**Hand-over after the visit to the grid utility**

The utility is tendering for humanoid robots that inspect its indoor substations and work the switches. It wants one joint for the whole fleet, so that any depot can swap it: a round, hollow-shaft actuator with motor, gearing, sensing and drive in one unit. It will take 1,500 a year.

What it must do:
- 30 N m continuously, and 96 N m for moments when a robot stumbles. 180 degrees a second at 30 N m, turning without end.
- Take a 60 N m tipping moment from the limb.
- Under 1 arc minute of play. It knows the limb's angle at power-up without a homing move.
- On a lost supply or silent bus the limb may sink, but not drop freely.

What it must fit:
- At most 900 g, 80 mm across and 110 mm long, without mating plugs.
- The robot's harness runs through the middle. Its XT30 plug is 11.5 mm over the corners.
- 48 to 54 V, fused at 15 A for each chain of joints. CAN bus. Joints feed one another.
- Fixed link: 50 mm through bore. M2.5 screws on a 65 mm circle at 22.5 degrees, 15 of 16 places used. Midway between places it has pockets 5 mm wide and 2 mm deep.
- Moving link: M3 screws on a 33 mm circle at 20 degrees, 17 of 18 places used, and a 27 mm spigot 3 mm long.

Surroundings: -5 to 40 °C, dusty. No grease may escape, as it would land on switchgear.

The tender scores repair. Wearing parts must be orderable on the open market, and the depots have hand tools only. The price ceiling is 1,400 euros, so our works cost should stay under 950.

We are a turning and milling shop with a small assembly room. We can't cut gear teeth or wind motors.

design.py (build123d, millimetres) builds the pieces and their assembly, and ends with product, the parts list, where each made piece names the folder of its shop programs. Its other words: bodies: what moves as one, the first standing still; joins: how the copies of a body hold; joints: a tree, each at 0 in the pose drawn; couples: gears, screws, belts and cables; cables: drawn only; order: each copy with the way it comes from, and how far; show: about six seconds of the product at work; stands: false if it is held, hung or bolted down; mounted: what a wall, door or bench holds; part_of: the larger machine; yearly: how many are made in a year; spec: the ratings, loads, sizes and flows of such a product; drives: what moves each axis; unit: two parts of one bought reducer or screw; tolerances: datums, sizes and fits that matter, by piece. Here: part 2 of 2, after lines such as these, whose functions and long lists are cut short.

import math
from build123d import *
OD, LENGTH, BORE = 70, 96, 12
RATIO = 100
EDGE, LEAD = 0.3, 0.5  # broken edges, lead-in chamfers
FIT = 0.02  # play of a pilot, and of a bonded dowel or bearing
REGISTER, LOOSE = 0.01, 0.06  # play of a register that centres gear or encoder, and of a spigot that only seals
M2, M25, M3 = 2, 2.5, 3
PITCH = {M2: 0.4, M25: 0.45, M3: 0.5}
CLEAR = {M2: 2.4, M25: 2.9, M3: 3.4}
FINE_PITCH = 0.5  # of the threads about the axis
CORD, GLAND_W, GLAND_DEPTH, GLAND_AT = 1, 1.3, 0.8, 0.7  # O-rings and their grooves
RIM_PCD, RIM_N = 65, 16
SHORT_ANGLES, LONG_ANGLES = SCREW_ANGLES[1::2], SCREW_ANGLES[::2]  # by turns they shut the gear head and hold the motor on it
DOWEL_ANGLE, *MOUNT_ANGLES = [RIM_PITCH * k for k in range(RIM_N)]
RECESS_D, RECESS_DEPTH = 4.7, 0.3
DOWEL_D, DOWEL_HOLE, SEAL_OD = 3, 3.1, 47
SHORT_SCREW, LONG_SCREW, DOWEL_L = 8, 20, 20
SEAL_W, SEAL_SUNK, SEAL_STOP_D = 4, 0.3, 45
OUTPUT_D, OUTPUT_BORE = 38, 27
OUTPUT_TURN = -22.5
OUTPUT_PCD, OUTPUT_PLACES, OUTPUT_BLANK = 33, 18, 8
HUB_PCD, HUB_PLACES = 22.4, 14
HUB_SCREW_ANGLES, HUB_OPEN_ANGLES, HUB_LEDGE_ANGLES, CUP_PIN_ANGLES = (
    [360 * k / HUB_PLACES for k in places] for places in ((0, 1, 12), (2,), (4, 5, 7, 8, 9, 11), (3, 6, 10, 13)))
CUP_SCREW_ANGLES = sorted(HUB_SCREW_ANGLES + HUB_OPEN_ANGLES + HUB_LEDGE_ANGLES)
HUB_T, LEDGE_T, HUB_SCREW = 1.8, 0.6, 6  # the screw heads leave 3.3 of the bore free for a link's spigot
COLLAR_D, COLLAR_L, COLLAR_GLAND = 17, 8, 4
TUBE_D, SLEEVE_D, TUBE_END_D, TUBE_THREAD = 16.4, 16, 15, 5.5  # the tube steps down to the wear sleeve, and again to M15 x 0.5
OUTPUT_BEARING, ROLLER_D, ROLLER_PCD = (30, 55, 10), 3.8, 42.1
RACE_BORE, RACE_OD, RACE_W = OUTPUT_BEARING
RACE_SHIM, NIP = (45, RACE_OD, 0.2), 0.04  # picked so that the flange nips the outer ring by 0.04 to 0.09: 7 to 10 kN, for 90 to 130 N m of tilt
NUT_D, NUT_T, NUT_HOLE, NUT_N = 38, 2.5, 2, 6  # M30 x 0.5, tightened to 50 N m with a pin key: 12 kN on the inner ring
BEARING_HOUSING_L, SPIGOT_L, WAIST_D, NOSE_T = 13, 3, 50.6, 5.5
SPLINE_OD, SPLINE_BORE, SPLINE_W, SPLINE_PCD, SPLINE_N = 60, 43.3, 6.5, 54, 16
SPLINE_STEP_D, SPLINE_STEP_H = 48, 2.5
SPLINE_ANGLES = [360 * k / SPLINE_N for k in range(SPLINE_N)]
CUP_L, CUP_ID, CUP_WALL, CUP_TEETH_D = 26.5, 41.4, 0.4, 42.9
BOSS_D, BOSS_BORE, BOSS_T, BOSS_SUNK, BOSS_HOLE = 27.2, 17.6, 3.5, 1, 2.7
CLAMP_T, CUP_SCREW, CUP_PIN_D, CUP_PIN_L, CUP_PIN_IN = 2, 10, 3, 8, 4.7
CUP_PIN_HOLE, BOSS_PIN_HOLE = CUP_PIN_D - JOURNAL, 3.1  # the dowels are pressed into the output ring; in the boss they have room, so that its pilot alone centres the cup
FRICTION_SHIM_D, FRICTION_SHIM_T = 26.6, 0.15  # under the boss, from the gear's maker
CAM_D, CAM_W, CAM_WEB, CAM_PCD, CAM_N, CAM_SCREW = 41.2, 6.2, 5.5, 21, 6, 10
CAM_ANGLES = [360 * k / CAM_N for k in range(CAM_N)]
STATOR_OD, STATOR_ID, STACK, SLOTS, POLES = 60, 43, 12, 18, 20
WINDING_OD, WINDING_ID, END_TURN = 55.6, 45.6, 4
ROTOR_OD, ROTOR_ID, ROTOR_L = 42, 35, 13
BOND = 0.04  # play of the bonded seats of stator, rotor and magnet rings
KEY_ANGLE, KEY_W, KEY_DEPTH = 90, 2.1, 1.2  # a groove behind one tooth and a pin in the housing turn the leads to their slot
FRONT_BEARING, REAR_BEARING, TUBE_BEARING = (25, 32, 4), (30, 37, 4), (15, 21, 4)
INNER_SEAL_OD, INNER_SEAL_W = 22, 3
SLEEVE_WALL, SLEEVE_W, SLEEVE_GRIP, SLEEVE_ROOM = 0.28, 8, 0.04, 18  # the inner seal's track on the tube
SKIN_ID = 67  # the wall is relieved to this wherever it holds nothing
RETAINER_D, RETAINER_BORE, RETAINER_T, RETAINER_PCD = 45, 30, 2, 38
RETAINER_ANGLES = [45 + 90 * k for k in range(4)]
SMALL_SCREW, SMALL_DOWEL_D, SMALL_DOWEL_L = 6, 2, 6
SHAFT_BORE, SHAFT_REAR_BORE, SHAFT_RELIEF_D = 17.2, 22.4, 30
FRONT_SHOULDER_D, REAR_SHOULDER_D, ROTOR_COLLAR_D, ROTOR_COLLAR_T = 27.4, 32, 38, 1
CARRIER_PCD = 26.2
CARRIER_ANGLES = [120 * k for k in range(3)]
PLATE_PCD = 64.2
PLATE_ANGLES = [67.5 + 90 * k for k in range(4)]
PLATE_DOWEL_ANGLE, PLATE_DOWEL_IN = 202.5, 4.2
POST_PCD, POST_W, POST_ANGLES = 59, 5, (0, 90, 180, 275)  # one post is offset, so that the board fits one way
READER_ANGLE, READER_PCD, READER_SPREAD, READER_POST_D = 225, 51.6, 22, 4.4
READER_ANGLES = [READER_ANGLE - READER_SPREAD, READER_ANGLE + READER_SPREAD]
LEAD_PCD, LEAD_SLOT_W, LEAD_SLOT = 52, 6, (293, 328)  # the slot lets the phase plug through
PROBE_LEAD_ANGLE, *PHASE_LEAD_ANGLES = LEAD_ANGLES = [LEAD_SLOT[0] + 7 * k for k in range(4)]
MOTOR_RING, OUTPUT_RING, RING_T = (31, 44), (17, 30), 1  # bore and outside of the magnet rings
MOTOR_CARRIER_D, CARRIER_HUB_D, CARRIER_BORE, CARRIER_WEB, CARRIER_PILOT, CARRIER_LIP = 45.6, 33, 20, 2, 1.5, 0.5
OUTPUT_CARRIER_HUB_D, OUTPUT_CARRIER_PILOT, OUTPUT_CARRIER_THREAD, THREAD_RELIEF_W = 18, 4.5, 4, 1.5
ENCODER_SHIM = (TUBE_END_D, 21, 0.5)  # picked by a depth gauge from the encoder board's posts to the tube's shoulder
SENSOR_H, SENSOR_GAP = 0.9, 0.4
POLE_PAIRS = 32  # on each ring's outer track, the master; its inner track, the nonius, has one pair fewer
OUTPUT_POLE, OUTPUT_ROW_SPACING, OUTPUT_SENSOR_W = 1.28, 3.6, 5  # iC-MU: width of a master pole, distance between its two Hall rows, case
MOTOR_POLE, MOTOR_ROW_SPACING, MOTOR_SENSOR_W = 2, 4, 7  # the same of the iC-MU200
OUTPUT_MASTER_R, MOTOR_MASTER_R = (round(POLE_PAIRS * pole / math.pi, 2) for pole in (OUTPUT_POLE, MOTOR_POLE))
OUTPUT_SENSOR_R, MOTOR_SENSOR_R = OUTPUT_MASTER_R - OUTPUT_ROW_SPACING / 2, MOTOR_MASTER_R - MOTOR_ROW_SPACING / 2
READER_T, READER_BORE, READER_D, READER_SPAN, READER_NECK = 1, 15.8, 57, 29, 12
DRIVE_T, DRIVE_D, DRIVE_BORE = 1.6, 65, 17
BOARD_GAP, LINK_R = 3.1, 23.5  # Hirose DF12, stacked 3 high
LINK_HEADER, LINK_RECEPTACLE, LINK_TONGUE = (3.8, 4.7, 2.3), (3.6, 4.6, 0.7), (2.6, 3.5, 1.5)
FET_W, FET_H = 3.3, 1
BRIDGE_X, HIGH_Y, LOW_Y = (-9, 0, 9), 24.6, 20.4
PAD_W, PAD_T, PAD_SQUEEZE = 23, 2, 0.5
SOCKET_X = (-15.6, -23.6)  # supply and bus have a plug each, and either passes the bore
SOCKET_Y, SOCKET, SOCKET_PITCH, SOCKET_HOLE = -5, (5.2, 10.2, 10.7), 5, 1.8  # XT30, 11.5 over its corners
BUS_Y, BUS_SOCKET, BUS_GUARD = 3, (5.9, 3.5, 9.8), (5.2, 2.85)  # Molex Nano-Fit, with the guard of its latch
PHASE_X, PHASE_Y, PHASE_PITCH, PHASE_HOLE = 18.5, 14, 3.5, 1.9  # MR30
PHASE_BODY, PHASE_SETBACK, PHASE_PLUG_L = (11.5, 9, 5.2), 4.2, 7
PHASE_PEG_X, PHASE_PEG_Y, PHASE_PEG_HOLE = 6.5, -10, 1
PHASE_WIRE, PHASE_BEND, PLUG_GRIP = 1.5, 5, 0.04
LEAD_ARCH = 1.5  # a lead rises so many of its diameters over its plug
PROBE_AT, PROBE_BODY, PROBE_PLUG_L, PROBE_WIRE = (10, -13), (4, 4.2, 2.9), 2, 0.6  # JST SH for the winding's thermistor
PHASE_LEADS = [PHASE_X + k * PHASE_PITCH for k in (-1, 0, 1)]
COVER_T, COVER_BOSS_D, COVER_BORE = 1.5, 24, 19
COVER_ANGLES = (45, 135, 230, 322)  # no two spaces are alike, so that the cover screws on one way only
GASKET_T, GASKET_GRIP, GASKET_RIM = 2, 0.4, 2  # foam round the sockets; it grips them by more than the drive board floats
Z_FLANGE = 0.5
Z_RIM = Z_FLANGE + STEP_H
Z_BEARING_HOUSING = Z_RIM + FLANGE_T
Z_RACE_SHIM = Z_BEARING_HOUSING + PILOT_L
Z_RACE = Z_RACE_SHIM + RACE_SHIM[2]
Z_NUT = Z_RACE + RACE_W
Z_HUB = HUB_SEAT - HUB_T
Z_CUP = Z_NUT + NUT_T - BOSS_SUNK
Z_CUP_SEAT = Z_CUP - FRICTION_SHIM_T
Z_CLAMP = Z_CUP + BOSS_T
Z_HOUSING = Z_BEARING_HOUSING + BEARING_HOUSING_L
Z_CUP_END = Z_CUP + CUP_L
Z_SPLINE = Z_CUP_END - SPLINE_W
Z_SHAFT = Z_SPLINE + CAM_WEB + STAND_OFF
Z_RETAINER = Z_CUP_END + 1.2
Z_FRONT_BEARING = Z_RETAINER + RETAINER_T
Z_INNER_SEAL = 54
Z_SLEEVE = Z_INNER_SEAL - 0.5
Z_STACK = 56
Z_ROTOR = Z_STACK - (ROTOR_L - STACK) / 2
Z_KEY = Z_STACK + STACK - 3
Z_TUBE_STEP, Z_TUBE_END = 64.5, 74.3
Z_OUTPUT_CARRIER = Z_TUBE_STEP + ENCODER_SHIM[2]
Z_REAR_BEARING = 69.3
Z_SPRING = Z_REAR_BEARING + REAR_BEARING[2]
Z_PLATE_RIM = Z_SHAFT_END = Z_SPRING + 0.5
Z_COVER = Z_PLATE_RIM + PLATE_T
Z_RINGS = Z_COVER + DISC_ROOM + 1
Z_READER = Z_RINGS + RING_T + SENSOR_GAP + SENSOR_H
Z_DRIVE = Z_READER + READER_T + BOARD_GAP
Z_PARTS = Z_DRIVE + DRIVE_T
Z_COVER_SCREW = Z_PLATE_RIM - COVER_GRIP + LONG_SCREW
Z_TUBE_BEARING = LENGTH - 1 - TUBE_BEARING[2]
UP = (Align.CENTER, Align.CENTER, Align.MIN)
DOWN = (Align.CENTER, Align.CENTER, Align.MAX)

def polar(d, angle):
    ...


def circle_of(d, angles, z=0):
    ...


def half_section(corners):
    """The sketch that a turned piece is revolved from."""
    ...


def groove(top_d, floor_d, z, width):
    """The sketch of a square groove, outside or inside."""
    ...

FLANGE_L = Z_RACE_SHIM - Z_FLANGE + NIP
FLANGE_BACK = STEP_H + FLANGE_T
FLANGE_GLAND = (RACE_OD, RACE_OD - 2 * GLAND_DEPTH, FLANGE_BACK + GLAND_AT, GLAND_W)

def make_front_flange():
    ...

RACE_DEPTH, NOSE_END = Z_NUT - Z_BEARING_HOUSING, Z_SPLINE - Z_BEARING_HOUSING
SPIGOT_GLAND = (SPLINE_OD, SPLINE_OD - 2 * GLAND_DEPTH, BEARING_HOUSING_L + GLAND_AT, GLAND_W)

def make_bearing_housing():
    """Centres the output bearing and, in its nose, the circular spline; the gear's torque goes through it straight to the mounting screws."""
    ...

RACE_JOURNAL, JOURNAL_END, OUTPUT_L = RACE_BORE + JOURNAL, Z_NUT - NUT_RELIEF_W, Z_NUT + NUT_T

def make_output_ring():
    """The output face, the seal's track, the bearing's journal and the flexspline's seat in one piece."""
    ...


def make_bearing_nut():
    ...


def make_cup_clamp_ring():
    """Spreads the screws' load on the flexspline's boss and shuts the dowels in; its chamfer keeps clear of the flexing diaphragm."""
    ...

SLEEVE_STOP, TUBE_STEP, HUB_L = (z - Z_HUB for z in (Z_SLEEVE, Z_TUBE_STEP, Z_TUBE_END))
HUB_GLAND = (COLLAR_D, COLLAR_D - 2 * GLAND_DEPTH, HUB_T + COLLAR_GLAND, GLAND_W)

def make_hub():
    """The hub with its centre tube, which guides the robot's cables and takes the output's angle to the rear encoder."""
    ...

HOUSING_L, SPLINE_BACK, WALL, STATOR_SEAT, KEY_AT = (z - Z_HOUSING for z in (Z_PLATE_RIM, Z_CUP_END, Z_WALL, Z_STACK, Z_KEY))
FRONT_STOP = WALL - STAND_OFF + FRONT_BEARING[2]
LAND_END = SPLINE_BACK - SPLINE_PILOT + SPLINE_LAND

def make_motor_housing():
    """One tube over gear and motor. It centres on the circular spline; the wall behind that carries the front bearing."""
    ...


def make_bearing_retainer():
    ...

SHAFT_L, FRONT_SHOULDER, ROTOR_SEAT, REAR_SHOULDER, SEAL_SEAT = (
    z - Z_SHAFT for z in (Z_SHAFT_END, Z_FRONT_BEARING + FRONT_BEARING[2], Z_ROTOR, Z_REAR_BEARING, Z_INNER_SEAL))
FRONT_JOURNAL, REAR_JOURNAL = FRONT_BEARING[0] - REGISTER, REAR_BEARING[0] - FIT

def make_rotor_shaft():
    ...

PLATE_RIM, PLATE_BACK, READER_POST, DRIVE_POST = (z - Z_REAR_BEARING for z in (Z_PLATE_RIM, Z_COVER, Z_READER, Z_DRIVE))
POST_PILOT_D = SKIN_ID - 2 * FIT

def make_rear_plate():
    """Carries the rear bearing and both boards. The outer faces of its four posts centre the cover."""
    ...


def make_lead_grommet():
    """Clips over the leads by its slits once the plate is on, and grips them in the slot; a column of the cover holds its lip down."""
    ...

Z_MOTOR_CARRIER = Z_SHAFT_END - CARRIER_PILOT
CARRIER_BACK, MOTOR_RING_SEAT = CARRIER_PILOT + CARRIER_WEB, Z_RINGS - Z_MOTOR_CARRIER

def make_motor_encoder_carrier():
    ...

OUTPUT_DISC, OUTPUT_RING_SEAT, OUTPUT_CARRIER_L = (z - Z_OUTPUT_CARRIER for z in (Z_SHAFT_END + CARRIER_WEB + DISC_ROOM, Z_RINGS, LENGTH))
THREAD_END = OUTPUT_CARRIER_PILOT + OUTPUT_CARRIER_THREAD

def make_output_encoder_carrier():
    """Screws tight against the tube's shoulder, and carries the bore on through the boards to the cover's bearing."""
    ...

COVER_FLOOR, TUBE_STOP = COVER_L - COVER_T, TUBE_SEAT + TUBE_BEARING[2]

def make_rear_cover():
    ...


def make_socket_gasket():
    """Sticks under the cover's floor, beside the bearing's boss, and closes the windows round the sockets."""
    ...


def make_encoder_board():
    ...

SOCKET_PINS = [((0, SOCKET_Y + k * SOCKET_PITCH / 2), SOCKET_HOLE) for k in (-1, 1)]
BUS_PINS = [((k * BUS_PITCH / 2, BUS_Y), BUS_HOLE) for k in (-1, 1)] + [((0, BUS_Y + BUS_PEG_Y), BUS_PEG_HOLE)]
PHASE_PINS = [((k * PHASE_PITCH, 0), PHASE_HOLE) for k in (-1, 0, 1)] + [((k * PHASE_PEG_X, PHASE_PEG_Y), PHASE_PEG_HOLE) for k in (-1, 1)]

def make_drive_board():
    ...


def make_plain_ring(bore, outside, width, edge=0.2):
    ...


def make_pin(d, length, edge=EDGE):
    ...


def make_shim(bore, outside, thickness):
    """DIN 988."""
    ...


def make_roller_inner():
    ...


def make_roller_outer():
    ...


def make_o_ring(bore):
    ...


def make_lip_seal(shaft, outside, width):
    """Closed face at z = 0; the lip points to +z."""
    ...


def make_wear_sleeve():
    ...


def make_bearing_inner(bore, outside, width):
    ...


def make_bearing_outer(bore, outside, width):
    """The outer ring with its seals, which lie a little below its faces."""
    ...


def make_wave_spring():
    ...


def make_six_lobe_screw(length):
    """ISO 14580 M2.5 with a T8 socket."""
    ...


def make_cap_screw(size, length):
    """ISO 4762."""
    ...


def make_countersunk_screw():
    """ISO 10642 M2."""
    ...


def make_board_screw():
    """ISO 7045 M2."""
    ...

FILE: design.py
def make_circular_spline():
    with BuildPart() as ring:
        add(make_plain_ring(SPLINE_BORE, SPLINE_OD - REGISTER, SPLINE_W, EDGE))
        revolve(half_section([(SPLINE_BORE + 1, -SPLINE_STEP_H), (SPLINE_STEP_D - REGISTER, -SPLINE_STEP_H, EDGE), (SPLINE_STEP_D - REGISTER, 0), (SPLINE_BORE + 1, 0)]), Axis.Z)
        with Locations(circle_of(SPLINE_PCD, SPLINE_ANGLES)):
            Hole(CLEAR[M3] / 2)
    return ring.part


def make_flexspline():
    with BuildPart() as cup:
        outside, floor, teeth = CUP_ID + 2 * CUP_WALL, 2, CUP_L - SPLINE_W
        revolve(half_section([(BOSS_BORE, 0), (BOSS_D - REGISTER, 0, EDGE), (BOSS_D - REGISTER, floor), (outside, floor, 1.2), (outside, teeth - 1), (CUP_TEETH_D, teeth),
                              (CUP_TEETH_D, CUP_L, 0.2), (CUP_ID, CUP_L), (CUP_ID, floor + CUP_WALL, 1), (BOSS_D + 1, floor + CUP_WALL), (BOSS_D, BOSS_T), (BOSS_BORE, BOSS_T)]), Axis.Z)
        with Locations(circle_of(HUB_PCD, CUP_SCREW_ANGLES)):
            Hole(BOSS_HOLE / 2)
        with Locations(circle_of(HUB_PCD, CUP_PIN_ANGLES)):
            Hole(BOSS_PIN_HOLE / 2)
    return cup.part


def make_friction_shim():
    """Steel foil with diamond grains in nickel on both faces; it has the holes of the cup's boss."""
    with BuildPart() as shim:
        Cylinder(FRICTION_SHIM_D / 2, FRICTION_SHIM_T, align=UP)
        Hole(BOSS_BORE / 2)
        with Locations(circle_of(HUB_PCD, CUP_SCREW_ANGLES)):
            Hole(BOSS_HOLE / 2)
        with Locations(circle_of(HUB_PCD, CUP_PIN_ANGLES)):
            Hole(BOSS_PIN_HOLE / 2)
    return shim.part


def make_wave_generator():
    """The cam with its flexible ball bearing."""
    with BuildPart() as cam:
        hub_end, ball_pcd, ball = Z_FRONT_BEARING - Z_SPLINE, 35.6, 3.6
        revolve(half_section([(SHAFT_BORE, 0, EDGE), (CAM_D, 0, LEAD), (CAM_D, CAM_W, EDGE), (FRONT_SHOULDER_D, CAM_W), (FRONT_SHOULDER_D, hub_end),
                              (FRONT_JOURNAL + REGISTER, hub_end, EDGE), (FRONT_JOURNAL + REGISTER, CAM_WEB), (SHAFT_BORE, CAM_WEB)]), Axis.Z)
        revolve(groove(ball_pcd - 2.8, ball_pcd + 2.8, 0, CAM_W), Axis.Z, mode=Mode.SUBTRACT)
        with Locations((0, 0, CAM_W / 2)), PolarLocations(ball_pcd / 2, 23):
            Sphere(ball / 2)
        with Locations(circle_of(CAM_PCD, CAM_ANGLES)):
            Hole(CLEAR[M2] / 2)
    return cam.part


def make_stator_stack():
    with BuildPart() as stack:
        add(make_plain_ring(STATOR_ID, STATOR_OD, STACK, EDGE))
        with PolarLocations(STATOR_ID / 2, SLOTS):
            Box(2.4, 1.2, STACK, align=UP, mode=Mode.SUBTRACT)
        with PolarLocations(STATOR_OD / 2, 1, KEY_ANGLE):
            Box(2 * KEY_DEPTH, KEY_W, STACK, align=UP, mode=Mode.SUBTRACT)
    return stack.part


def make_stator_windings():
    with BuildPart() as coils:
        for z, tip in ((0, -END_TURN), (STACK, STACK + END_TURN)):
            revolve(half_section([(WINDING_ID, z), (WINDING_OD, z), (WINDING_OD, tip, 1), (WINDING_ID, tip, 1)]), Axis.Z)
            with Locations((0, 0, tip)), PolarLocations((WINDING_ID + WINDING_OD) / 4, SLOTS):
                Box(WINDING_OD - WINDING_ID, 0.8, 1.5 * END_TURN, mode=Mode.SUBTRACT)
    return coils.part


def make_rotor():
    with BuildPart() as rotor:
        add(make_plain_ring(ROTOR_ID, ROTOR_OD, ROTOR_L, EDGE))
        with PolarLocations(ROTOR_OD / 2, POLES):
            Box(4, 0.5, ROTOR_L, align=UP, mode=Mode.SUBTRACT)
    return rotor.part


def make_block(length, width, height):
    with BuildPart() as block:
        Box(length, width, height, align=UP)
    return block.part


def make_link_header():
    with BuildPart() as header:
        Box(*LINK_HEADER, align=UP)
        with Locations((0, 0, LINK_HEADER[2])):
            Box(*LINK_TONGUE, align=DOWN, mode=Mode.SUBTRACT)
    return header.part


def make_link_receptacle():
    """Hangs under the drive board."""
    with BuildPart() as receptacle:
        Box(*LINK_RECEPTACLE, align=DOWN)
        with Locations((0, 0, -LINK_RECEPTACLE[2])):
            Box(*LINK_TONGUE, align=DOWN)
    return receptacle.part


def make_upright_socket(body, height, pins):
    with BuildPart() as socket:
        extrude(body, height, dir=(0, 0, 1))
        with BuildSketch(Plane.XY.offset(height)):
            offset(body, -0.6)
        extrude(amount=-6, mode=Mode.SUBTRACT)
        for pin, hole in pins:
            with Locations((*pin, -DRIVE_T - 1)):
                Cylinder(hole / 2 - 0.1, DRIVE_T + height - 1, align=UP)
    return socket.part


def supply_outline():
    with BuildSketch(mode=Mode.PRIVATE) as body:
        with Locations((0, SOCKET_Y)):
            Rectangle(*SOCKET[:2])
        chamfer(body.vertices().group_by(Axis.Y)[0], 1.4)  # the key
    return body.sketch


def make_supply_socket():
    return make_upright_socket(supply_outline(), SOCKET[2], SOCKET_PINS)


def bus_outline():
    with BuildSketch(mode=Mode.PRIVATE) as body:
        with Locations((0, BUS_Y)):
            Rectangle(*BUS_SOCKET[:2])
        with Locations((0, BUS_Y + (BUS_SOCKET[1] + BUS_GUARD[1]) / 2)):
            Rectangle(*BUS_GUARD)
    return body.sketch


def make_bus_socket():
    return make_upright_socket(bus_outline(), BUS_SOCKET[2], BUS_PINS)


def plug_nose(width, height):
    """The keyed section of a plug's nose, about its middle."""
    with BuildSketch(mode=Mode.PRIVATE) as nose:
        Rectangle(width, height)
        chamfer(nose.vertices().group_by(Axis.X)[0], height / 4)
    return nose.sketch


def make_side_socket(body):
    """A lying socket whose mouth is at y = 0 and faces -y."""
    with BuildPart() as socket:
        Box(*body, align=(Align.CENTER, Align.MIN, Align.MIN))
        extrude(Plane.XZ * Pos(0, body[2] / 2) * plug_nose(body[0] - 1.2, body[2] - 1.2), 0.6 * body[1], dir=(0, 1, 0), mode=Mode.SUBTRACT)
    return socket.part


def make_side_plug(body, length):
    with BuildPart() as plug:
        with Locations((0, 0, body[2] / 2)):
            Box(body[0], length, body[2] - 0.4, align=(Align.CENTER, Align.MAX, Align.CENTER))
        extrude(Plane.XZ * Pos(0, body[2] / 2) * plug_nose(body[0] - 1.2 + PLUG_GRIP, body[2] - 1.2 + PLUG_GRIP), 0.55 * body[1], dir=(0, 1, 0))
    return plug.part


def make_phase_socket():
    with BuildPart() as socket:
        with Locations((0, -PHASE_SETBACK - PHASE_BODY[1])):
            add(make_side_socket(PHASE_BODY))
        for (x, y), hole in PHASE_PINS:
            with Locations((x, y, -DRIVE_T - 1)):
                Cylinder(hole / 2 - 0.1, DRIVE_T + 1 + PHASE_BODY[2] / 2, align=UP)
            with Locations((x, y, PHASE_BODY[2] / 2)):
                if y:
                    Box(2 * PHASE_PEG_X - PHASE_BODY[0] + 0.6, 2, 1)
                else:
                    with Locations((0, hole / 2)):
                        Box(hole, PHASE_SETBACK + hole, hole, align=(Align.CENTER, Align.MAX, Align.CENTER))
    return socket.part


# ---------------------------------------------------------------- assembly

AXIS = Location((0, 0, OD / 2), (-90, 0, 0))
FRONT, REAR = [0, -1, 0], [0, 1, 0]
FLIP = Rot(180, 0, 0)


def at(z, angle=0):
    return AXIS * Location((0, 0, z), (0, 0, angle))


def around(d, angles, z, turn=0):
    return [at(z, a + turn) * Pos(d / 2, 0) for a in angles]


def point(x, y, z):
    return [round(v, 3) for v in (AXIS * Pos(x, y, z)).position]


def way(x, y, z):
    return [round(x, 3), round(z, 3), round(-y, 3)]


FETS = [(x, y) for y in (HIGH_Y, LOW_Y) for x in BRIDGE_X]
PHASE_MOUTH = PHASE_Y - PHASE_SETBACK - PHASE_BODY[1]
PAD_L = HIGH_Y - LOW_Y + FET_W

if __name__ == "__main__":
    long_screw, short_screw, hub_screw = map(make_six_lobe_screw, (LONG_SCREW, SHORT_SCREW, HUB_SCREW))
    cup_screw, spline_screw, cam_screw = make_cap_screw(M25, CUP_SCREW), make_cap_screw(M3, SPLINE_W + NOSE_T), make_cap_screw(M2, CAM_SCREW)
    sunk_screw, board_screw = make_countersunk_screw(), make_board_screw()
    cup_pin, small_dowel = make_pin(CUP_PIN_D, CUP_PIN_L), make_pin(SMALL_DOWEL_D, SMALL_DOWEL_L, 0.2)
    fet, supply_socket, bus_socket = make_block(FET_W, FET_W, FET_H), make_supply_socket(), make_bus_socket()
    assembly = Compound(children=[
        at(Z_HOUSING) * make_motor_housing(),  # Motor housing-1
        at(Z_FLANGE) * make_front_flange(),  # Front flange-1
        at(Z_BEARING_HOUSING) * make_bearing_housing(),  # Bearing housing-1
        *[p * FLIP * long_screw for p in around(RIM_PCD, LONG_ANGLES, Z_RIM + RECESS_DEPTH)],  # Flange screw
        *[p * FLIP * short_screw for p in around(RIM_PCD, SHORT_ANGLES, Z_RIM + RECESS_DEPTH)],  # Short flange screw
        at(Z_RIM + 0.2, DOWEL_ANGLE) * Pos(RIM_PCD / 2, 0) * make_pin(DOWEL_D, DOWEL_L, 0.15),  # Flange dowel-1
        at(Z_FLANGE + SEAL_SUNK) * make_lip_seal(OUTPUT_D, SEAL_OD, SEAL_W),  # Output seal-1
        at(Z_FLANGE + FLANGE_GLAND[2] + GLAND_W / 2) * make_o_ring(RACE_OD - 2 * CORD),  # Flange O-ring-1
        at(Z_BEARING_HOUSING + SPIGOT_GLAND[2] + GLAND_W / 2) * make_o_ring(SPLINE_OD - 2 * CORD),  # Housing O-ring-1
        at(Z_RACE_SHIM) * make_shim(*RACE_SHIM),  # Bearing shim-1
        at(Z_RACE) * make_roller_outer(),  # Output bearing outer ring-1
        at(Z_RACE) * make_roller_inner(),  # Output bearing inner ring-1
        at(Z_NUT) * make_bearing_nut(),  # Bearing nut-1
        at(0, OUTPUT_TURN) * make_output_ring(),  # Output ring-1
        at(Z_HUB, OUTPUT_TURN) * make_hub(),  # Hub-1
        at(Z_HUB + HUB_GLAND[2] + GLAND_W / 2) * make_o_ring(COLLAR_D - 2 * CORD),  # Hub O-ring-1
        at(Z_SLEEVE) * make_wear_sleeve(),  # Wear sleeve-1
        *[p * FLIP * hub_screw for p in around(HUB_PCD, HUB_SCREW_ANGLES, Z_HUB, OUTPUT_TURN)],  # Hub screw
        at(Z_CUP_SEAT, OUTPUT_TURN) * make_friction_shim(),  # Friction shim-1
        at(Z_CUP, OUTPUT_TURN) * make_flexspline(),  # Flexspline-1
        at(Z_CLAMP, OUTPUT_TURN) * make_cup_clamp_ring(),  # Cup clamp ring-1
        *[p * cup_pin for p in around(HUB_PCD, CUP_PIN_ANGLES, Z_CUP_SEAT - CUP_PIN_IN, OUTPUT_TURN)],  # Cup dowel
        *[p * cup_screw for p in around(HUB_PCD, CUP_SCREW_ANGLES, Z_CLAMP + CLAMP_T, OUTPUT_TURN)],  # Cup screw
        at(Z_SPLINE) * make_circular_spline(),  # Circular spline-1
        *[p * spline_screw for p in around(SPLINE_PCD, SPLINE_ANGLES, Z_CUP_END)],  # Spline screw
        at(Z_SPLINE) * make_wave_generator(),  # Wave generator-1
        *[p * FLIP * cam_screw for p in around(CAM_PCD, CAM_ANGLES, Z_SPLINE)],  # Cam screw
        at(Z_RETAINER) * make_bearing_retainer(),  # Bearing retainer-1
        *[p * FLIP * sunk_screw for p in around(RETAINER_PCD, RETAINER_ANGLES, Z_RETAINER + 0.06)],  # Retainer screw
        at(Z_FRONT_BEARING) * make_bearing_outer(*FRONT_BEARING),  # Front bearing outer ring-1
        at(Z_FRONT_BEARING) * make_bearing_inner(*FRONT_BEARING),  # Front bearing inner ring-1
        at(Z_SHAFT) * make_rotor_shaft(),  # Rotor shaft-1
        at(Z_INNER_SEAL + INNER_SEAL_W) * FLIP * make_lip_seal(SLEEVE_D + 2 * SLEEVE_WALL, INNER_SEAL_OD, INNER_SEAL_W),  # Inner seal-1
        at(Z_STACK) * make_stator_stack(),  # Motor stator-1
        at(Z_KEY, KEY_ANGLE) * Pos(STATOR_OD / 2 - KEY_DEPTH + 0.1, 0) * Rot(0, 90, 0) * small_dowel,  # Stator pin-1
        at(Z_STACK) * make_stator_windings(),  # Motor windings-1
        at(Z_ROTOR) * make_rotor(),  # Motor rotor-1
        at(Z_REAR_BEARING) * make_bearing_outer(*REAR_BEARING),  # Rear bearing outer ring-1
        at(Z_REAR_BEARING) * make_bearing_inner(*REAR_BEARING),  # Rear bearing inner ring-1
        at(Z_SPRING) * make_wave_spring(),  # Wave spring-1
        at(Z_REAR_BEARING) * make_rear_plate(),  # Rear plate-1
        at(Z_PLATE_RIM) * make_lead_grommet(),  # Lead grommet-1
        at(Z_PLATE_RIM - PLATE_DOWEL_IN, PLATE_DOWEL_ANGLE) * Pos(RIM_PCD / 2, 0) * small_dowel,  # Plate dowel-1
        *[p * sunk_screw for p in around(PLATE_PCD, PLATE_ANGLES, Z_COVER - 0.06)],  # Plate screw
        at(Z_MOTOR_CARRIER) * make_motor_encoder_carrier(),  # Motor encoder carrier-1
        *[p * sunk_screw for p in around(CARRIER_PCD, CARRIER_ANGLES, Z_SHAFT_END + CARRIER_WEB - 0.06)],  # Carrier screw
        at(Z_RINGS) * make_plain_ring(*MOTOR_RING, RING_T, EDGE),  # Motor encoder ring-1
        at(Z_TUBE_STEP) * make_shim(*ENCODER_SHIM),  # Encoder shim-1
        at(Z_OUTPUT_CARRIER) * make_output_encoder_carrier(),  # Output encoder carrier-1
        at(Z_RINGS) * make_plain_ring(*OUTPUT_RING, RING_T, EDGE),  # Output encoder ring-1
        at(Z_READER, READER_ANGLE) * make_encoder_board(),  # Encoder board-1
        at(Z_READER - SENSOR_H, READER_ANGLE) * Pos(OUTPUT_SENSOR_R, 0) * make_block(OUTPUT_SENSOR_W, OUTPUT_SENSOR_W, SENSOR_H),  # Output encoder chip-1
        at(Z_READER - SENSOR_H, READER_ANGLE) * Pos(MOTOR_SENSOR_R, 0) * make_block(MOTOR_SENSOR_W, MOTOR_SENSOR_W, SENSOR_H),  # Motor encoder chip-1
        *[p * board_screw for p in around(READER_PCD, READER_ANGLES, Z_READER + READER_T) + around(POST_PCD, POST_ANGLES, Z_PARTS)],  # Board screw
        at(Z_DRIVE) * make_drive_board(),  # Drive board-1
        at(Z_READER + READER_T, READER_ANGLE) * Pos(LINK_R, 0) * make_link_header(),  # Board header-1
        at(Z_DRIVE, READER_ANGLE) * Pos(LINK_R, 0) * make_link_receptacle(),  # Board receptacle-1
        *[at(Z_PARTS) * Pos(x, y) * fet for x, y in FETS],  # MOSFET
        at(Z_PARTS + FET_H) * Pos(0, (HIGH_Y + LOW_Y) / 2) * make_block(PAD_W, PAD_L, PAD_T),  # Thermal pad-1
        *[at(Z_PARTS) * Pos(x, 0) * supply_socket for x in SOCKET_X],  # Supply socket
        *[at(Z_PARTS) * Pos(x, 0) * bus_socket for x in SOCKET_X],  # Bus socket
        at(Z_PARTS) * Pos(PHASE_X, PHASE_Y) * make_phase_socket(),  # Phase socket-1
        at(Z_PARTS) * Pos(PHASE_X, PHASE_MOUTH) * make_side_plug(PHASE_BODY, PHASE_PLUG_L),  # Phase plug-1
        at(Z_PARTS) * Pos(*PROBE_AT) * make_side_socket(PROBE_BODY),  # Thermistor socket-1
        at(Z_PARTS) * Pos(*PROBE_AT) * make_side_plug(PROBE_BODY, PROBE_PLUG_L),  # Thermistor plug-1
        at(Z_COVER) * make_rear_cover(),  # Rear cover-1
        at(LENGTH - COVER_T - GASKET_T) * make_socket_gasket(),  # Socket gasket-1
        at(Z_TUBE_BEARING) * make_bearing_outer(*TUBE_BEARING),  # Tube bearing outer ring-1
        at(Z_TUBE_BEARING) * make_bearing_inner(*TUBE_BEARING),  # Tube bearing inner ring-1
        *[p * long_screw for p in around(RIM_PCD, COVER_ANGLES, Z_COVER_SCREW)],  # Cover screw
    ])


def copies(name, count, first=1):
    return [f"{name}-{k}" for k in range(first, first + count)]


def made(folder, material, finish, **more):
    return {"folder": folder, "material": material, "finish": finish, **more}


def fine_thread(male, d, start, end):
    return [{"male": male, "d": d, "pitch": FINE_PITCH, "from": [0, 0, start], "to": [0, 0, end]}]


def bought(name, material, finish, grams, **more):
    return {"bought": name, "material": material, "finish": finish, "grams": grams, **more}


def six_lobe(length, grams):
    thread = {"male": True, "d": M25, "pitch": PITCH[M25], "from": [0, 0, 0], "to": [0, 0, -length]}
    return bought(f"hexalobular socket cheese head screw ISO 14580 M2.5x{length}, class 10.9, thread lock", "alloy steel", DARK_STEEL, grams, threads=[thread])


def encoder_ring(ring, pole, master_r, row_spacing, grams):
    tracks = f"master track of {pole} mm poles at r {master_r}, nonius track at r {master_r - row_spacing:.2f}"
    return bought(f"absolute magnetic encoder ring {ring[1]} x {ring[0]} x {RING_T}, {POLE_PAIRS}/{POLE_PAIRS - 1} pole pairs, {tracks}, 19 bit",
                  "bonded ferrite on steel", "#3a3036 plastic", grams)

def encoder_chip(name, case, width, row_spacing, grams):
    rows = f"master row {row_spacing / 2:g} mm outward of its middle, nonius row as far inward"
    return bought(f"{name} off-axis Hall encoder chip, {case} {width} x {width}, 5 V, {rows}", "epoxy", "black plastic", grams)


def put(names, side, travel):
    return {"put": [names] if isinstance(names, str) else names, "from": side, "travel": travel}


def seat(d, z, size, **more):
    """A round fit about the axis, for the drawing."""
    return {"at": [0, d / 2, z], "size": size, "ra": 0.8, **more}


def level(d, z, place=0.02):
    """A face whose height over the first datum counts, for the drawing."""
    return {"at": [0, d / 2, z], "place": place}


def motor_lead(start, end, height, d):
    """From the winding straight back through the grommet and the board's notch, then into its plug in an arch, the slack for plugging it."""
    (x, y), z = start, Z_PARTS + height / 2
    drift = (end[0] - x) / (end[1] - y)
    bend = [((x + drift * PHASE_BEND * (1 - math.cos(a)), y + PHASE_BEND * (1 - math.cos(a)), z + LEAD_ARCH * d - PHASE_BEND * (1 - math.sin(a))),
             (drift * math.sin(a), math.sin(a), math.cos(a))) for a in (0, math.pi / 4, math.pi / 2)]
    stops = [((x, y, Z_STACK + STACK + END_TURN), (0, 0, 1)), *bend, ((*end, z), (0, 1, 0))]
    return {"d": d, "through": [["housing", point(*p), way(*w)] for p, w in stops]}


BLACK, DARK_STEEL, BRIGHT = "#4d4d4f anodised aluminium", "blackened steel", "#dbdbdd anodised aluminium"
GEAR = "strain wave reducer, high-torque hollow cup component set 17, 100 to 1, 31 N m, 143 N m momentary"
MOTOR = "frameless torque motor 60 x 12, bore 35, 0.6 N m, 1.7 N m peak, 48 V, 0.13 N m per A, with thermistor"
FRONT_BALLS, REAR_BALLS, TUBE_BALLS = (
    f"deep groove ball bearing {name}-2RS C3, {d} x {outside} x {width}" for name, (d, outside, width) in ((6705, FRONT_BEARING), (6706, REAR_BEARING), (6702, TUBE_BEARING)))
SUNK_SCREW = "ISO10642 M2x6 with thread lock"
ROLLERS = "crossed roller bearing {} x {} x {}, one-piece rings, preloaded, class P5, 8.36 kN".format(*OUTPUT_BEARING)
CENTRE = point(0, 0, Z_RACE + RACE_W / 2)
CHIPS = ["Output encoder chip-1", "Motor encoder chip-1"]
SOCKETS = [*copies("Supply socket", 2), *copies("Bus socket", 2), "Phase socket-1"]
JOURNAL_BAND, BOSS_BAND, SEAT_BAND = [-0.009, 0], [-0.011, 0.002], [-0.015, 0.004]  # k5 and K6 of ISO 286, on the sizes as drawn

product = {
    "name": "Robot joint actuator",
    "yearly": 1500,
    "pieces": {
        "Motor housing": made("motor_housing", "aluminium 6061-T6", BLACK),
        "Front flange": made("front_flange", "aluminium 7075-T6", BLACK),
        "Bearing housing": made("bearing_housing", "aluminium 7075-T6", BLACK),
        "Output ring": made("output_ring", "alloy steel 42CrMo4", DARK_STEEL, threads=fine_thread(True, RACE_BORE, Z_NUT, OUTPUT_L)),
        "Bearing nut": made("bearing_nut", "steel C45", "steel", threads=fine_thread(False, RACE_BORE, 0, NUT_T)),
        "Hub": made("hub", "aluminium 6061-T6", BRIGHT, threads=fine_thread(True, TUBE_END_D, HUB_L - TUBE_THREAD, HUB_L)),
        "Cup clamp ring": made("cup_clamp_ring", "steel C45", "steel"),
        "Bearing retainer": made("bearing_retainer", "aluminium 7075-T6", "aluminium"),
        "Rotor shaft": made("rotor_shaft", "aluminium 7075-T6", "aluminium"),
        "Rear plate": made("rear_plate", "aluminium 6061-T6", BLACK),
        "Motor encoder carrier": made("motor_encoder_carrier", "aluminium 6061-T6", "aluminium"),
        "Output encoder carrier": made("output_encoder_carrier", "aluminium 6061-T6", BRIGHT, threads=fine_thread(False, TUBE_END_D, OUTPUT_CARRIER_PILOT, THREAD_END)),
        "Rear cover": made("rear_cover", "aluminium 6061-T6", BLACK),
        "Lead grommet": made("lead_grommet", "silicone", "black rubber"),
        "Socket gasket": made("socket_gasket", "silicone foam", "black rubber"),
        "Encoder board": made("encoder_board", "FR4", "green plastic"),
        "Drive board": made("drive_board", "FR4", "green plastic"),
        "Circular spline": bought(GEAR, "cast iron", "grey steel", 65),
        "Flexspline": bought(GEAR, "alloy steel", "bright steel", 24),
        "Wave generator": bought(GEAR, "bearing steel", "bright steel", 45),
        "Motor stator": bought(MOTOR, "laminated silicon steel", "steel", 106),
        "Motor windings": bought(MOTOR, "copper, potted", "copper", 48),
        "Motor rotor": bought(MOTOR, "steel ring with neodymium magnets", "nickel", 41),
        "Output bearing outer ring": bought(ROLLERS, "bearing steel", "bright steel", 70.7),
        "Output bearing inner ring": bought(ROLLERS, "bearing steel", "bright steel", 49.3),
        "Bearing shim": bought("shim ring DIN 988 45 x 55 x 0.2, or the next thickness that the nip asks for", "steel", "bright steel", 1.2),
        "Friction shim": bought("diamond-coated friction shim for the boss of a size 17 cup, 26.6 x 17.6 x 0.15, static friction 0.5", "steel", "nickel", 0.27),
        "Encoder shim": bought("shim ring DIN 988 15 x 21 x 0.5, or the next thickness that the gap asks for", "steel", "bright steel", 0.7),
        "Front bearing outer ring": bought(FRONT_BALLS, "bearing steel", "bright steel", 4.6),
        "Front bearing inner ring": bought(FRONT_BALLS, "bearing steel", "bright steel", 2.6),
        "Rear bearing outer ring": bought(REAR_BALLS, "bearing steel", "bright steel", 5.3),
        "Rear bearing inner ring": bought(REAR_BALLS, "bearing steel", "bright steel", 3),
        "Tube bearing outer ring": bought(TUBE_BALLS, "bearing steel", "bright steel", 2.3),
        "Tube bearing inner ring": bought(TUBE_BALLS, "bearing steel", "bright steel", 1.3),
        "Wave spring": bought("wave spring washer 36.6 x 33.4 x 0.3, free height 2.4, 25 N", "spring steel", "bright steel", 0.4, flexible=True),
        "Output seal": bought("rotary shaft seal 38 x 47 x 4, FKM", "rubber FKM", "#845953 rubber", 4.5),
        "Inner seal": bought("rotary shaft seal 16 x 22 x 3, FKM", "rubber FKM", "black rubber", 1),
        "Wear sleeve": bought("shaft wear sleeve for a 16 mm shaft, 8 wide, wall 0.28, flange torn off", "stainless steel", "bright steel", 0.9),
        "Flange O-ring": {"bought": "ORING 53x1"},
        "Housing O-ring": {"bought": "ORING 58x1"},
        "Hub O-ring": {"bought": "ORING 15x1"},
        # In the through holes of output ring and support wall the thread lock is of the sealing kind, and keeps the grease in
        "Flange screw": six_lobe(LONG_SCREW, 0.8),
        "Short flange screw": six_lobe(SHORT_SCREW, 0.42),
        "Cover screw": six_lobe(LONG_SCREW, 0.8),
        "Hub screw": six_lobe(HUB_SCREW, 0.36),
        "Cup screw": {"bought": "ISO4762 M2.5x10 class 12.9 with thread lock", "finish": DARK_STEEL},
        "Spline screw": {"bought": "ISO4762 M3x12 class 12.9 with thread lock", "finish": DARK_STEEL},
        "Cam screw": {"bought": "ISO4762 M2x10 class 12.9 with thread lock", "finish": DARK_STEEL},
        "Retainer screw": {"bought": SUNK_SCREW},
        "Plate screw": {"bought": SUNK_SCREW},
        "Carrier screw": {"bought": SUNK_SCREW},
        "Board screw": {"bought": "ISO7045 M2x5 with thread lock"},
        "Flange dowel": {"bought": "ISO2338 3x20", "finish": DARK_STEEL},
        "Cup dowel": bought("hardened dowel pin 3 m6 x 8, steel, ISO 8734", "hardened steel, 60 HRC", "ground steel", 0.44),
        "Plate dowel": {"bought": "ISO2338 2x6"},
        "Stator pin": {"bought": "ISO2338 2x6"},
        "Motor encoder ring": encoder_ring(MOTOR_RING, MOTOR_POLE, MOTOR_MASTER_R, MOTOR_ROW_SPACING, 4),
        "Output encoder ring": encoder_ring(OUTPUT_RING, OUTPUT_POLE, OUTPUT_MASTER_R, OUTPUT_ROW_SPACING, 2.5),
        "Output encoder chip": encoder_chip("iC-MU", "DFN16", OUTPUT_SENSOR_W, OUTPUT_ROW_SPACING, 0.07),
        "Motor encoder chip": encoder_chip("iC-MU200", "QFN48", MOTOR_SENSOR_W, MOTOR_ROW_SPACING, 0.13),
        "MOSFET": bought("MOSFET CSD19537Q3, 100 V 50 A", "epoxy", "black plastic", 0.03),
        "Thermal pad": bought("thermal gap pad 23 x 7.5 x 2, 3 W/mK, tacky on one side", "silicone", "#7f9bb5 rubber", 0.9),
        "Supply socket": bought("XT30 upright board socket, 2 poles, 15 A, 30 A peak", "PA6", "#e0b020 plastic", 1),
        "Bus socket": bought("Molex Nano-Fit upright board socket 105309, 2 poles, with latch", "PA6", "black plastic", 0.4),
        "Phase socket": bought("MR30 lying board socket, 3 poles, 15 A", "PA6", "#e0b020 plastic", 1.6),
        "Phase plug": bought("MR30 cable plug, 3 poles, 15 A", "PA6", "#e0b020 plastic", 1.2),
        "Thermistor socket": bought("JST SH lying board socket, 2 poles", "PA6", "white plastic", 0.06),
        "Thermistor plug": bought("JST SH cable plug, 2 poles", "PA6", "white plastic", 0.03),
        "Board header": bought("board-to-board header Hirose DF12, 10 poles, 0.5 mm pitch, stacked 3 mm", "PA6", "white plastic", 0.04),
        "Board receptacle": bought("board-to-board receptacle Hirose DF12, 10 poles, 0.5 mm pitch, stacked 3 mm", "PA6", "white plastic", 0.04),
    },
    "bodies": {
        "housing": ["Motor housing-1"],
        "output": ["Output ring-1", "Output bearing inner ring-1", "Bearing nut-1", "Hub-1", "Hub O-ring-1", "Wear sleeve-1", "Friction shim-1", "Flexspline-1", "Cup clamp ring-1",
                   "Encoder shim-1", "Output encoder carrier-1", "Output encoder ring-1", "Tube bearing inner ring-1",
                   *copies("Hub screw", 3), *copies("Cup screw", 10), *copies("Cup dowel", 4)],
        "rotor": ["Rotor shaft-1", "Motor rotor-1", "Wave generator-1", "Inner seal-1", "Front bearing inner ring-1", "Rear bearing inner ring-1",
                  "Motor encoder carrier-1", "Motor encoder ring-1", *copies("Cam screw", CAM_N), *copies("Carrier screw", 3)],
    },
    "joins": [
        ["Output seal-1", "Front flange-1", "press"],
        ["Inner seal-1", "Rotor shaft-1", "press"],
        ["Wear sleeve-1", "Hub-1", "press"],
        ["Lead grommet-1", "Rear plate-1", "press"],
        ["Flange dowel-1", "Bearing housing-1", "glue"],
        ["Plate dowel-1", "Motor housing-1", "glue"],
        ["Stator pin-1", "Motor housing-1", "glue"],
        ["Output bearing inner ring-1", "Output ring-1", "press"],
        # The ten cup screws press the friction shim with 2.6 kN each: it holds 145 N m without slip or backlash, and 110 N m with the slackest screws.
        # The four dowels clock shim and cup, and take a blow beyond that before the screws are sheared
        *[[pin, "Output ring-1", "press"] for pin in copies("Cup dowel", 4)],
        ["Motor stator-1", "Motor housing-1", "glue"],
        ["Motor rotor-1", "Rotor shaft-1", "glue"],
        ["Rear bearing inner ring-1", "Rotor shaft-1", "glue"],  # retaining compound for 150 C, against the shoulder
        ["Tube bearing outer ring-1", "Rear cover-1", "glue"],
        ["Motor encoder ring-1", "Motor encoder carrier-1", "glue"],
        ["Output encoder ring-1", "Output encoder carrier-1", "glue"],
        ["Thermal pad-1", "Rear cover-1", "glue"],  # it sticks by its own tack
        ["Socket gasket-1", "Rear cover-1", "glue"],  # the foam sheet has an adhesive back
        *[[part, "Encoder board-1", "solder"] for part in (*CHIPS, "Board header-1")],
        *[[part, "Drive board-1", "solder"] for part in (*copies("MOSFET", 6), *SOCKETS, "Thermistor socket-1", "Board receptacle-1")],
        ["Phase plug-1", "Phase socket-1", "press"],
        ["Thermistor plug-1", "Thermistor socket-1", "press"],
    ],
    "joints": [
        {"name": "output", "type": "hinge", "on": "housing", "moves": "output", "at": CENTRE, "axis": REAR},
        {"name": "rotor", "type": "hinge", "on": "housing", "moves": "rotor", "at": point(0, 0, Z_STACK), "axis": REAR},
    ],
    "couples": [{"follows": "rotor", "drive": "output", "ratio": -RATIO, "between": ["Wave generator-1", "Flexspline-1"], "unit": True}],
    # 11 A x 0.13 N m/A x 100 x 70% = 100 N m at the peak; 3.3 A give the rated 30 N m.
    # The gear bears 70 N m at every start and stop. The peak is an overload for moments: the controller times and counts all that lies above 70.
    "drives": [{"joint": "output", "by": ["Motor stator-1", "Motor rotor-1"], "rated": 30, "peak": 96, "speed": 180, "brake": False}],
    # Rails:   48 to 54 V, 11 A peak, from the robot through either XT30 socket (15 A); the other, and the second bus socket, feed the next joint
    #          5 V, 0.25 A, from the step-down converter: both encoder chips and the 3.3 V regulator
    #          3.3 V, 0.1 A, from that regulator: controller, CAN transceiver, thermistors
    # Motor:   six MOSFETs behind the gate driver; three 18 AWG leads and the MR30 plug (15 A)
    # Sensors: winding thermistor on an analogue input, by two leads and the SH plug; both encoders on SPI, by the board-to-board connector
    # Fuse:    the robot's, 15 A for each chain of joints, which the drives share out over the CAN bus; on the board, a surge clamp and the gate driver's trip
    # Heat:    leaves through the flange into the robot's link; the thermistors of winding and bridge turn the current down
    # Braking: feeds the robot's battery. If that takes nothing, the controller's comparator turns all low sides on while the rail is over 58 V, and the windings burn the energy
    # Stop:    the joint has no brake and no button; the robot's stop button opens its supply. Then, or on a silent bus, the low sides damp the limb,
    #          whose fall keeps the board alive; a driver fault turns the gates off
    "cables": [
        *[{**motor_lead(polar(LEAD_PCD, angle), (x, PHASE_MOUTH - PHASE_PLUG_L), PHASE_BODY[2], PHASE_WIRE), "finish": f"{colour} plastic"}
          for angle, x, colour in zip(PHASE_LEAD_ANGLES, PHASE_LEADS, ("red", "yellow", "black"))],
        *[{**motor_lead(polar(LEAD_PCD, PROBE_LEAD_ANGLE + 0.7 * side), (PROBE_AT[0] + side * PROBE_WIRE / 2, PROBE_AT[1] - PROBE_PLUG_L), PROBE_BODY[2], PROBE_WIRE),
           "finish": "white plastic"} for side in (-1, 1)],
    ],
    "order": [
        # The gear head: cup and circular spline mesh in the open, and are checked for run-out before the cam goes in
        {"put": ["Bearing housing-1"]},
        put("Flange dowel-1", FRONT, 20),
        put("Housing O-ring-1", REAR, 24),
        {"group": "output", "steps": [
            {"put": ["Output ring-1"]},
            put(copies("Cup dowel", 4), REAR, 10),
            put(["Output bearing outer ring-1", "Output bearing inner ring-1"], REAR, 15),
            put("Bearing nut-1", REAR, 6),  # with thread lock
            put("Friction shim-1", REAR, 6),  # dry, on degreased faces
            put("Flexspline-1", REAR, 6),
            put("Cup clamp ring-1", REAR, 28),
            put(copies("Cup screw", 10), REAR, 36)]},
        put("@output", FRONT, 45),
        put("Bearing shim-1", FRONT, 10),
        {"group": "flange", "steps": [{"put": ["Front flange-1"]}, put("Output seal-1", FRONT, 6), put("Flange O-ring-1", REAR, 5)]},
        put("@flange", FRONT, 12),
        put(copies("Short flange screw", len(SHORT_ANGLES)), FRONT, 14),
        put("Circular spline-1", REAR, 12),
        put(copies("Spline screw", SPLINE_N), REAR, 16),  # teeth, cup and cam take 10 g of strain wave grease
        {"group": "motor", "steps": [
            {"put": ["Motor housing-1"]},
            put("Stator pin-1", way(*polar(2, KEY_ANGLE), 0), 8),
            put(["Motor stator-1", "Motor windings-1"], REAR, 30),
            put("Plate dowel-1", REAR, 8),
            put(["Front bearing outer ring-1", "Front bearing inner ring-1"], FRONT, 40),
            put("Bearing retainer-1", FRONT, 40),
            put(copies("Retainer screw", 4), FRONT, 40),
            {"group": "rotor", "steps": [
                {"put": ["Rotor shaft-1"]},
                put("Inner seal-1", REAR, 25),
                put("Motor rotor-1", REAR, 25),
                put(["Rear bearing outer ring-1", "Rear bearing inner ring-1"], REAR, 10)]},
            put("@rotor", REAR, 35),
            put("Wave spring-1", REAR, 10),
            put("Rear plate-1", REAR, 15),  # the motor's plugs go through its open slot
            put(copies("Plate screw", 4), REAR, 20),
            put("Lead grommet-1", REAR, 14),
            put("Wave generator-1", FRONT, 35),
            put(copies("Cam screw", CAM_N), FRONT, 35)]},
        put("@motor", REAR, 35),  # the rotor is turned by hand while its cam enters the cup
        put(copies("Flange screw", len(LONG_ANGLES)), FRONT, 25),
        {"group": "hub", "steps": [{"put": ["Hub-1"]}, put("Hub O-ring-1", REAR, 66), put("Wear sleeve-1", REAR, 24)]},
        put("@hub", FRONT, 78),  # a fitting cone over the thread leads it through the inner seal
        put(copies("Hub screw", 3), FRONT, 14),
        put("Encoder shim-1", REAR, 22),
        {"group": "motor encoder", "steps": [{"put": ["Motor encoder carrier-1"]}, put("Motor encoder ring-1", REAR, 5)]},
        put("@motor encoder", REAR, 15),
        put(copies("Carrier screw", 3), REAR, 18),
        {"group": "output encoder", "steps": [{"put": ["Output encoder carrier-1"]}, put("Output encoder ring-1", REAR, 22)]},
        put("@output encoder", REAR, 22),  # with thread lock
        {"group": "reader", "steps": [{"put": ["Encoder board-1"]}, put(CHIPS, FRONT, 5), put("Board header-1", REAR, 5)]},
        put("@reader", REAR, 20),
        put(copies("Board screw", 2), REAR, 22),
        {"group": "drive", "steps": [
            {"put": ["Drive board-1"]},
            put("Board receptacle-1", FRONT, 5),
            put([*copies("MOSFET", 6), "Thermistor socket-1"], REAR, 5),
            put(SOCKETS, REAR, 8)]},
        put("@drive", REAR, 20),  # it plugs onto the encoder board as it goes down
        put(copies("Board screw", 4, 3), REAR, 18),
        {"put": ["Phase plug-1"], "path": [way(0, -6, 0), way(0, 0, 15)]},
        {"put": ["Thermistor plug-1"], "path": [way(0, -3, 0), way(0, 0, 15)]},
        {"group": "cover", "steps": [
            {"put": ["Rear cover-1"]},
            put(["Tube bearing outer ring-1", "Tube bearing inner ring-1"], FRONT, 22),
            put("Socket gasket-1", FRONT, 22),
            put("Thermal pad-1", FRONT, 15)]},
        put("@cover", REAR, 25),
        put(copies("Cover screw", 4), REAR, 28),
    ],
    "show": [{"move": {"output": 200}, "seconds": 2}, {"move": {"output": -120}, "seconds": 2.8}, {"move": {"output": 0}, "seconds": 1.2}],
    # Cup and cam each run within about 0.02 of the circular spline's axis (root sum of squares). The levels hold the motor encoder's gap to 0.4 +-0.27 at the worst.
    "tolerances": {
        "Output ring": {"datums": [[0, OUTPUT_D / 2 - 1, Z_RACE], [0, RACE_JOURNAL / 2, Z_RACE + RACE_W / 2]],
                        "features": [seat(RACE_JOURNAL, Z_RACE + RACE_W / 2, JOURNAL_BAND), seat(BOSS_D, Z_CUP + EDGE, BOSS_BAND, position=0.01), level(COLLAR_D + 1.5, Z_CUP_SEAT),
                                     *[{"at": list(p), "d": CUP_PIN_HOLE, "size": "H7", "position": 0.03} for p in circle_of(HUB_PCD, CUP_PIN_ANGLES, Z_CUP - 1)]]},
        "Front flange": {"datums": [[0, RACE_OD / 2 + 2, FLANGE_BACK]], "features": [level(RACE_OD - 3, FLANGE_L)]},
        "Bearing housing": {"datums": [[0, RACE_OD / 2 - 2, RACE_DEPTH], [0, RACE_OD / 2, RACE_DEPTH - RACE_W / 2]],
                            "features": [seat(RACE_OD, RACE_DEPTH - RACE_W / 2, SEAT_BAND), seat(SPLINE_STEP_D, NOSE_END - 1, SEAT_BAND, position=0.025),
                                         level(RACE_OD + 4, 0), level(SPLINE_OD + 1, BEARING_HOUSING_L), level(SPLINE_STEP_D + 2, NOSE_END)]},
        "Motor housing": {"datums": [[0, OD / 2 - 1, HOUSING_L], [0, SPLINE_OD / 2, LAND_END - 1]],
                          "features": [seat(SPLINE_OD, LAND_END - 1, "JS6"), seat(FRONT_BEARING[1], FRONT_STOP - 1, "JS6", position=0.015),
                                       seat(STATOR_OD + BOND, STATOR_SEAT + 1, "H7"), level(RETAINER_BORE + 1, FRONT_STOP, 0.03), level(OD - 2, 0, 0.05)]},
        "Rotor shaft": {"datums": [[0, FRONT_SHOULDER_D / 2 - 0.5, FRONT_SHOULDER], [0, FRONT_JOURNAL / 2, FRONT_SHOULDER - 1]],
                        "features": [seat(FRONT_JOURNAL, FRONT_SHOULDER - 1, "h6"), seat(REAR_JOURNAL, REAR_SHOULDER + 1, "js6"), level(CARRIER_PCD, SHAFT_L)]},
        "Motor encoder carrier": {"datums": [[0, CARRIER_PCD / 2, CARRIER_PILOT]], "features": [level(sum(MOTOR_RING) / 2, MOTOR_RING_SEAT)]},
        "Hub": {"features": [seat(TUBE_END_D, TUBE_STEP + 2, "h7")]},
        "Output encoder carrier": {"datums": [[0, OUTPUT_CARRIER_HUB_D / 2 - 0.7, 0]],
                                   "features": [seat(TUBE_END_D + REGISTER, 2, "H7"), level(sum(OUTPUT_RING) / 2, OUTPUT_RING_SEAT)]},
        "Rear plate": {"datums": [[0, OD / 2 - 1, PLATE_RIM]],
                       "features": [seat(REAR_BEARING[1], REAR_BEARING[2] / 2, "H7"), seat(POST_PILOT_D, PLATE_BACK + 3, "h8"), level(POST_PCD + 4, DRIVE_POST, 0.03),
                                    *[{"at": list(p), "place": 0.02} for p in circle_of(READER_PCD + 3.2, READER_ANGLES, READER_POST)]]},
        "Rear cover": {"features": [seat(TUBE_BEARING[1] + FIT, TUBE_STOP - 1, "H7"), seat(SKIN_ID, 3, "H8")]},
    },
    "stands": False,
    "mounted": ["Front flange-1", "Bearing housing-1"],
    "part_of": "humanoid robot",
    "spec": {
        "size": [OD, LENGTH, OD], "grams": 900, "volts": 48, "watts": 150, "ambient": 40, "celsius": [-5, 40],  # the watts are an estimate, for rated torque at full speed
        "mates": [["Bearing housing-1", f"PCD {RIM_PCD}"], ["Output ring-1", f"PCD {OUTPUT_PCD}"]],
        "loads": [{"joint": "output", "newton_metres": 96}],
    },
}
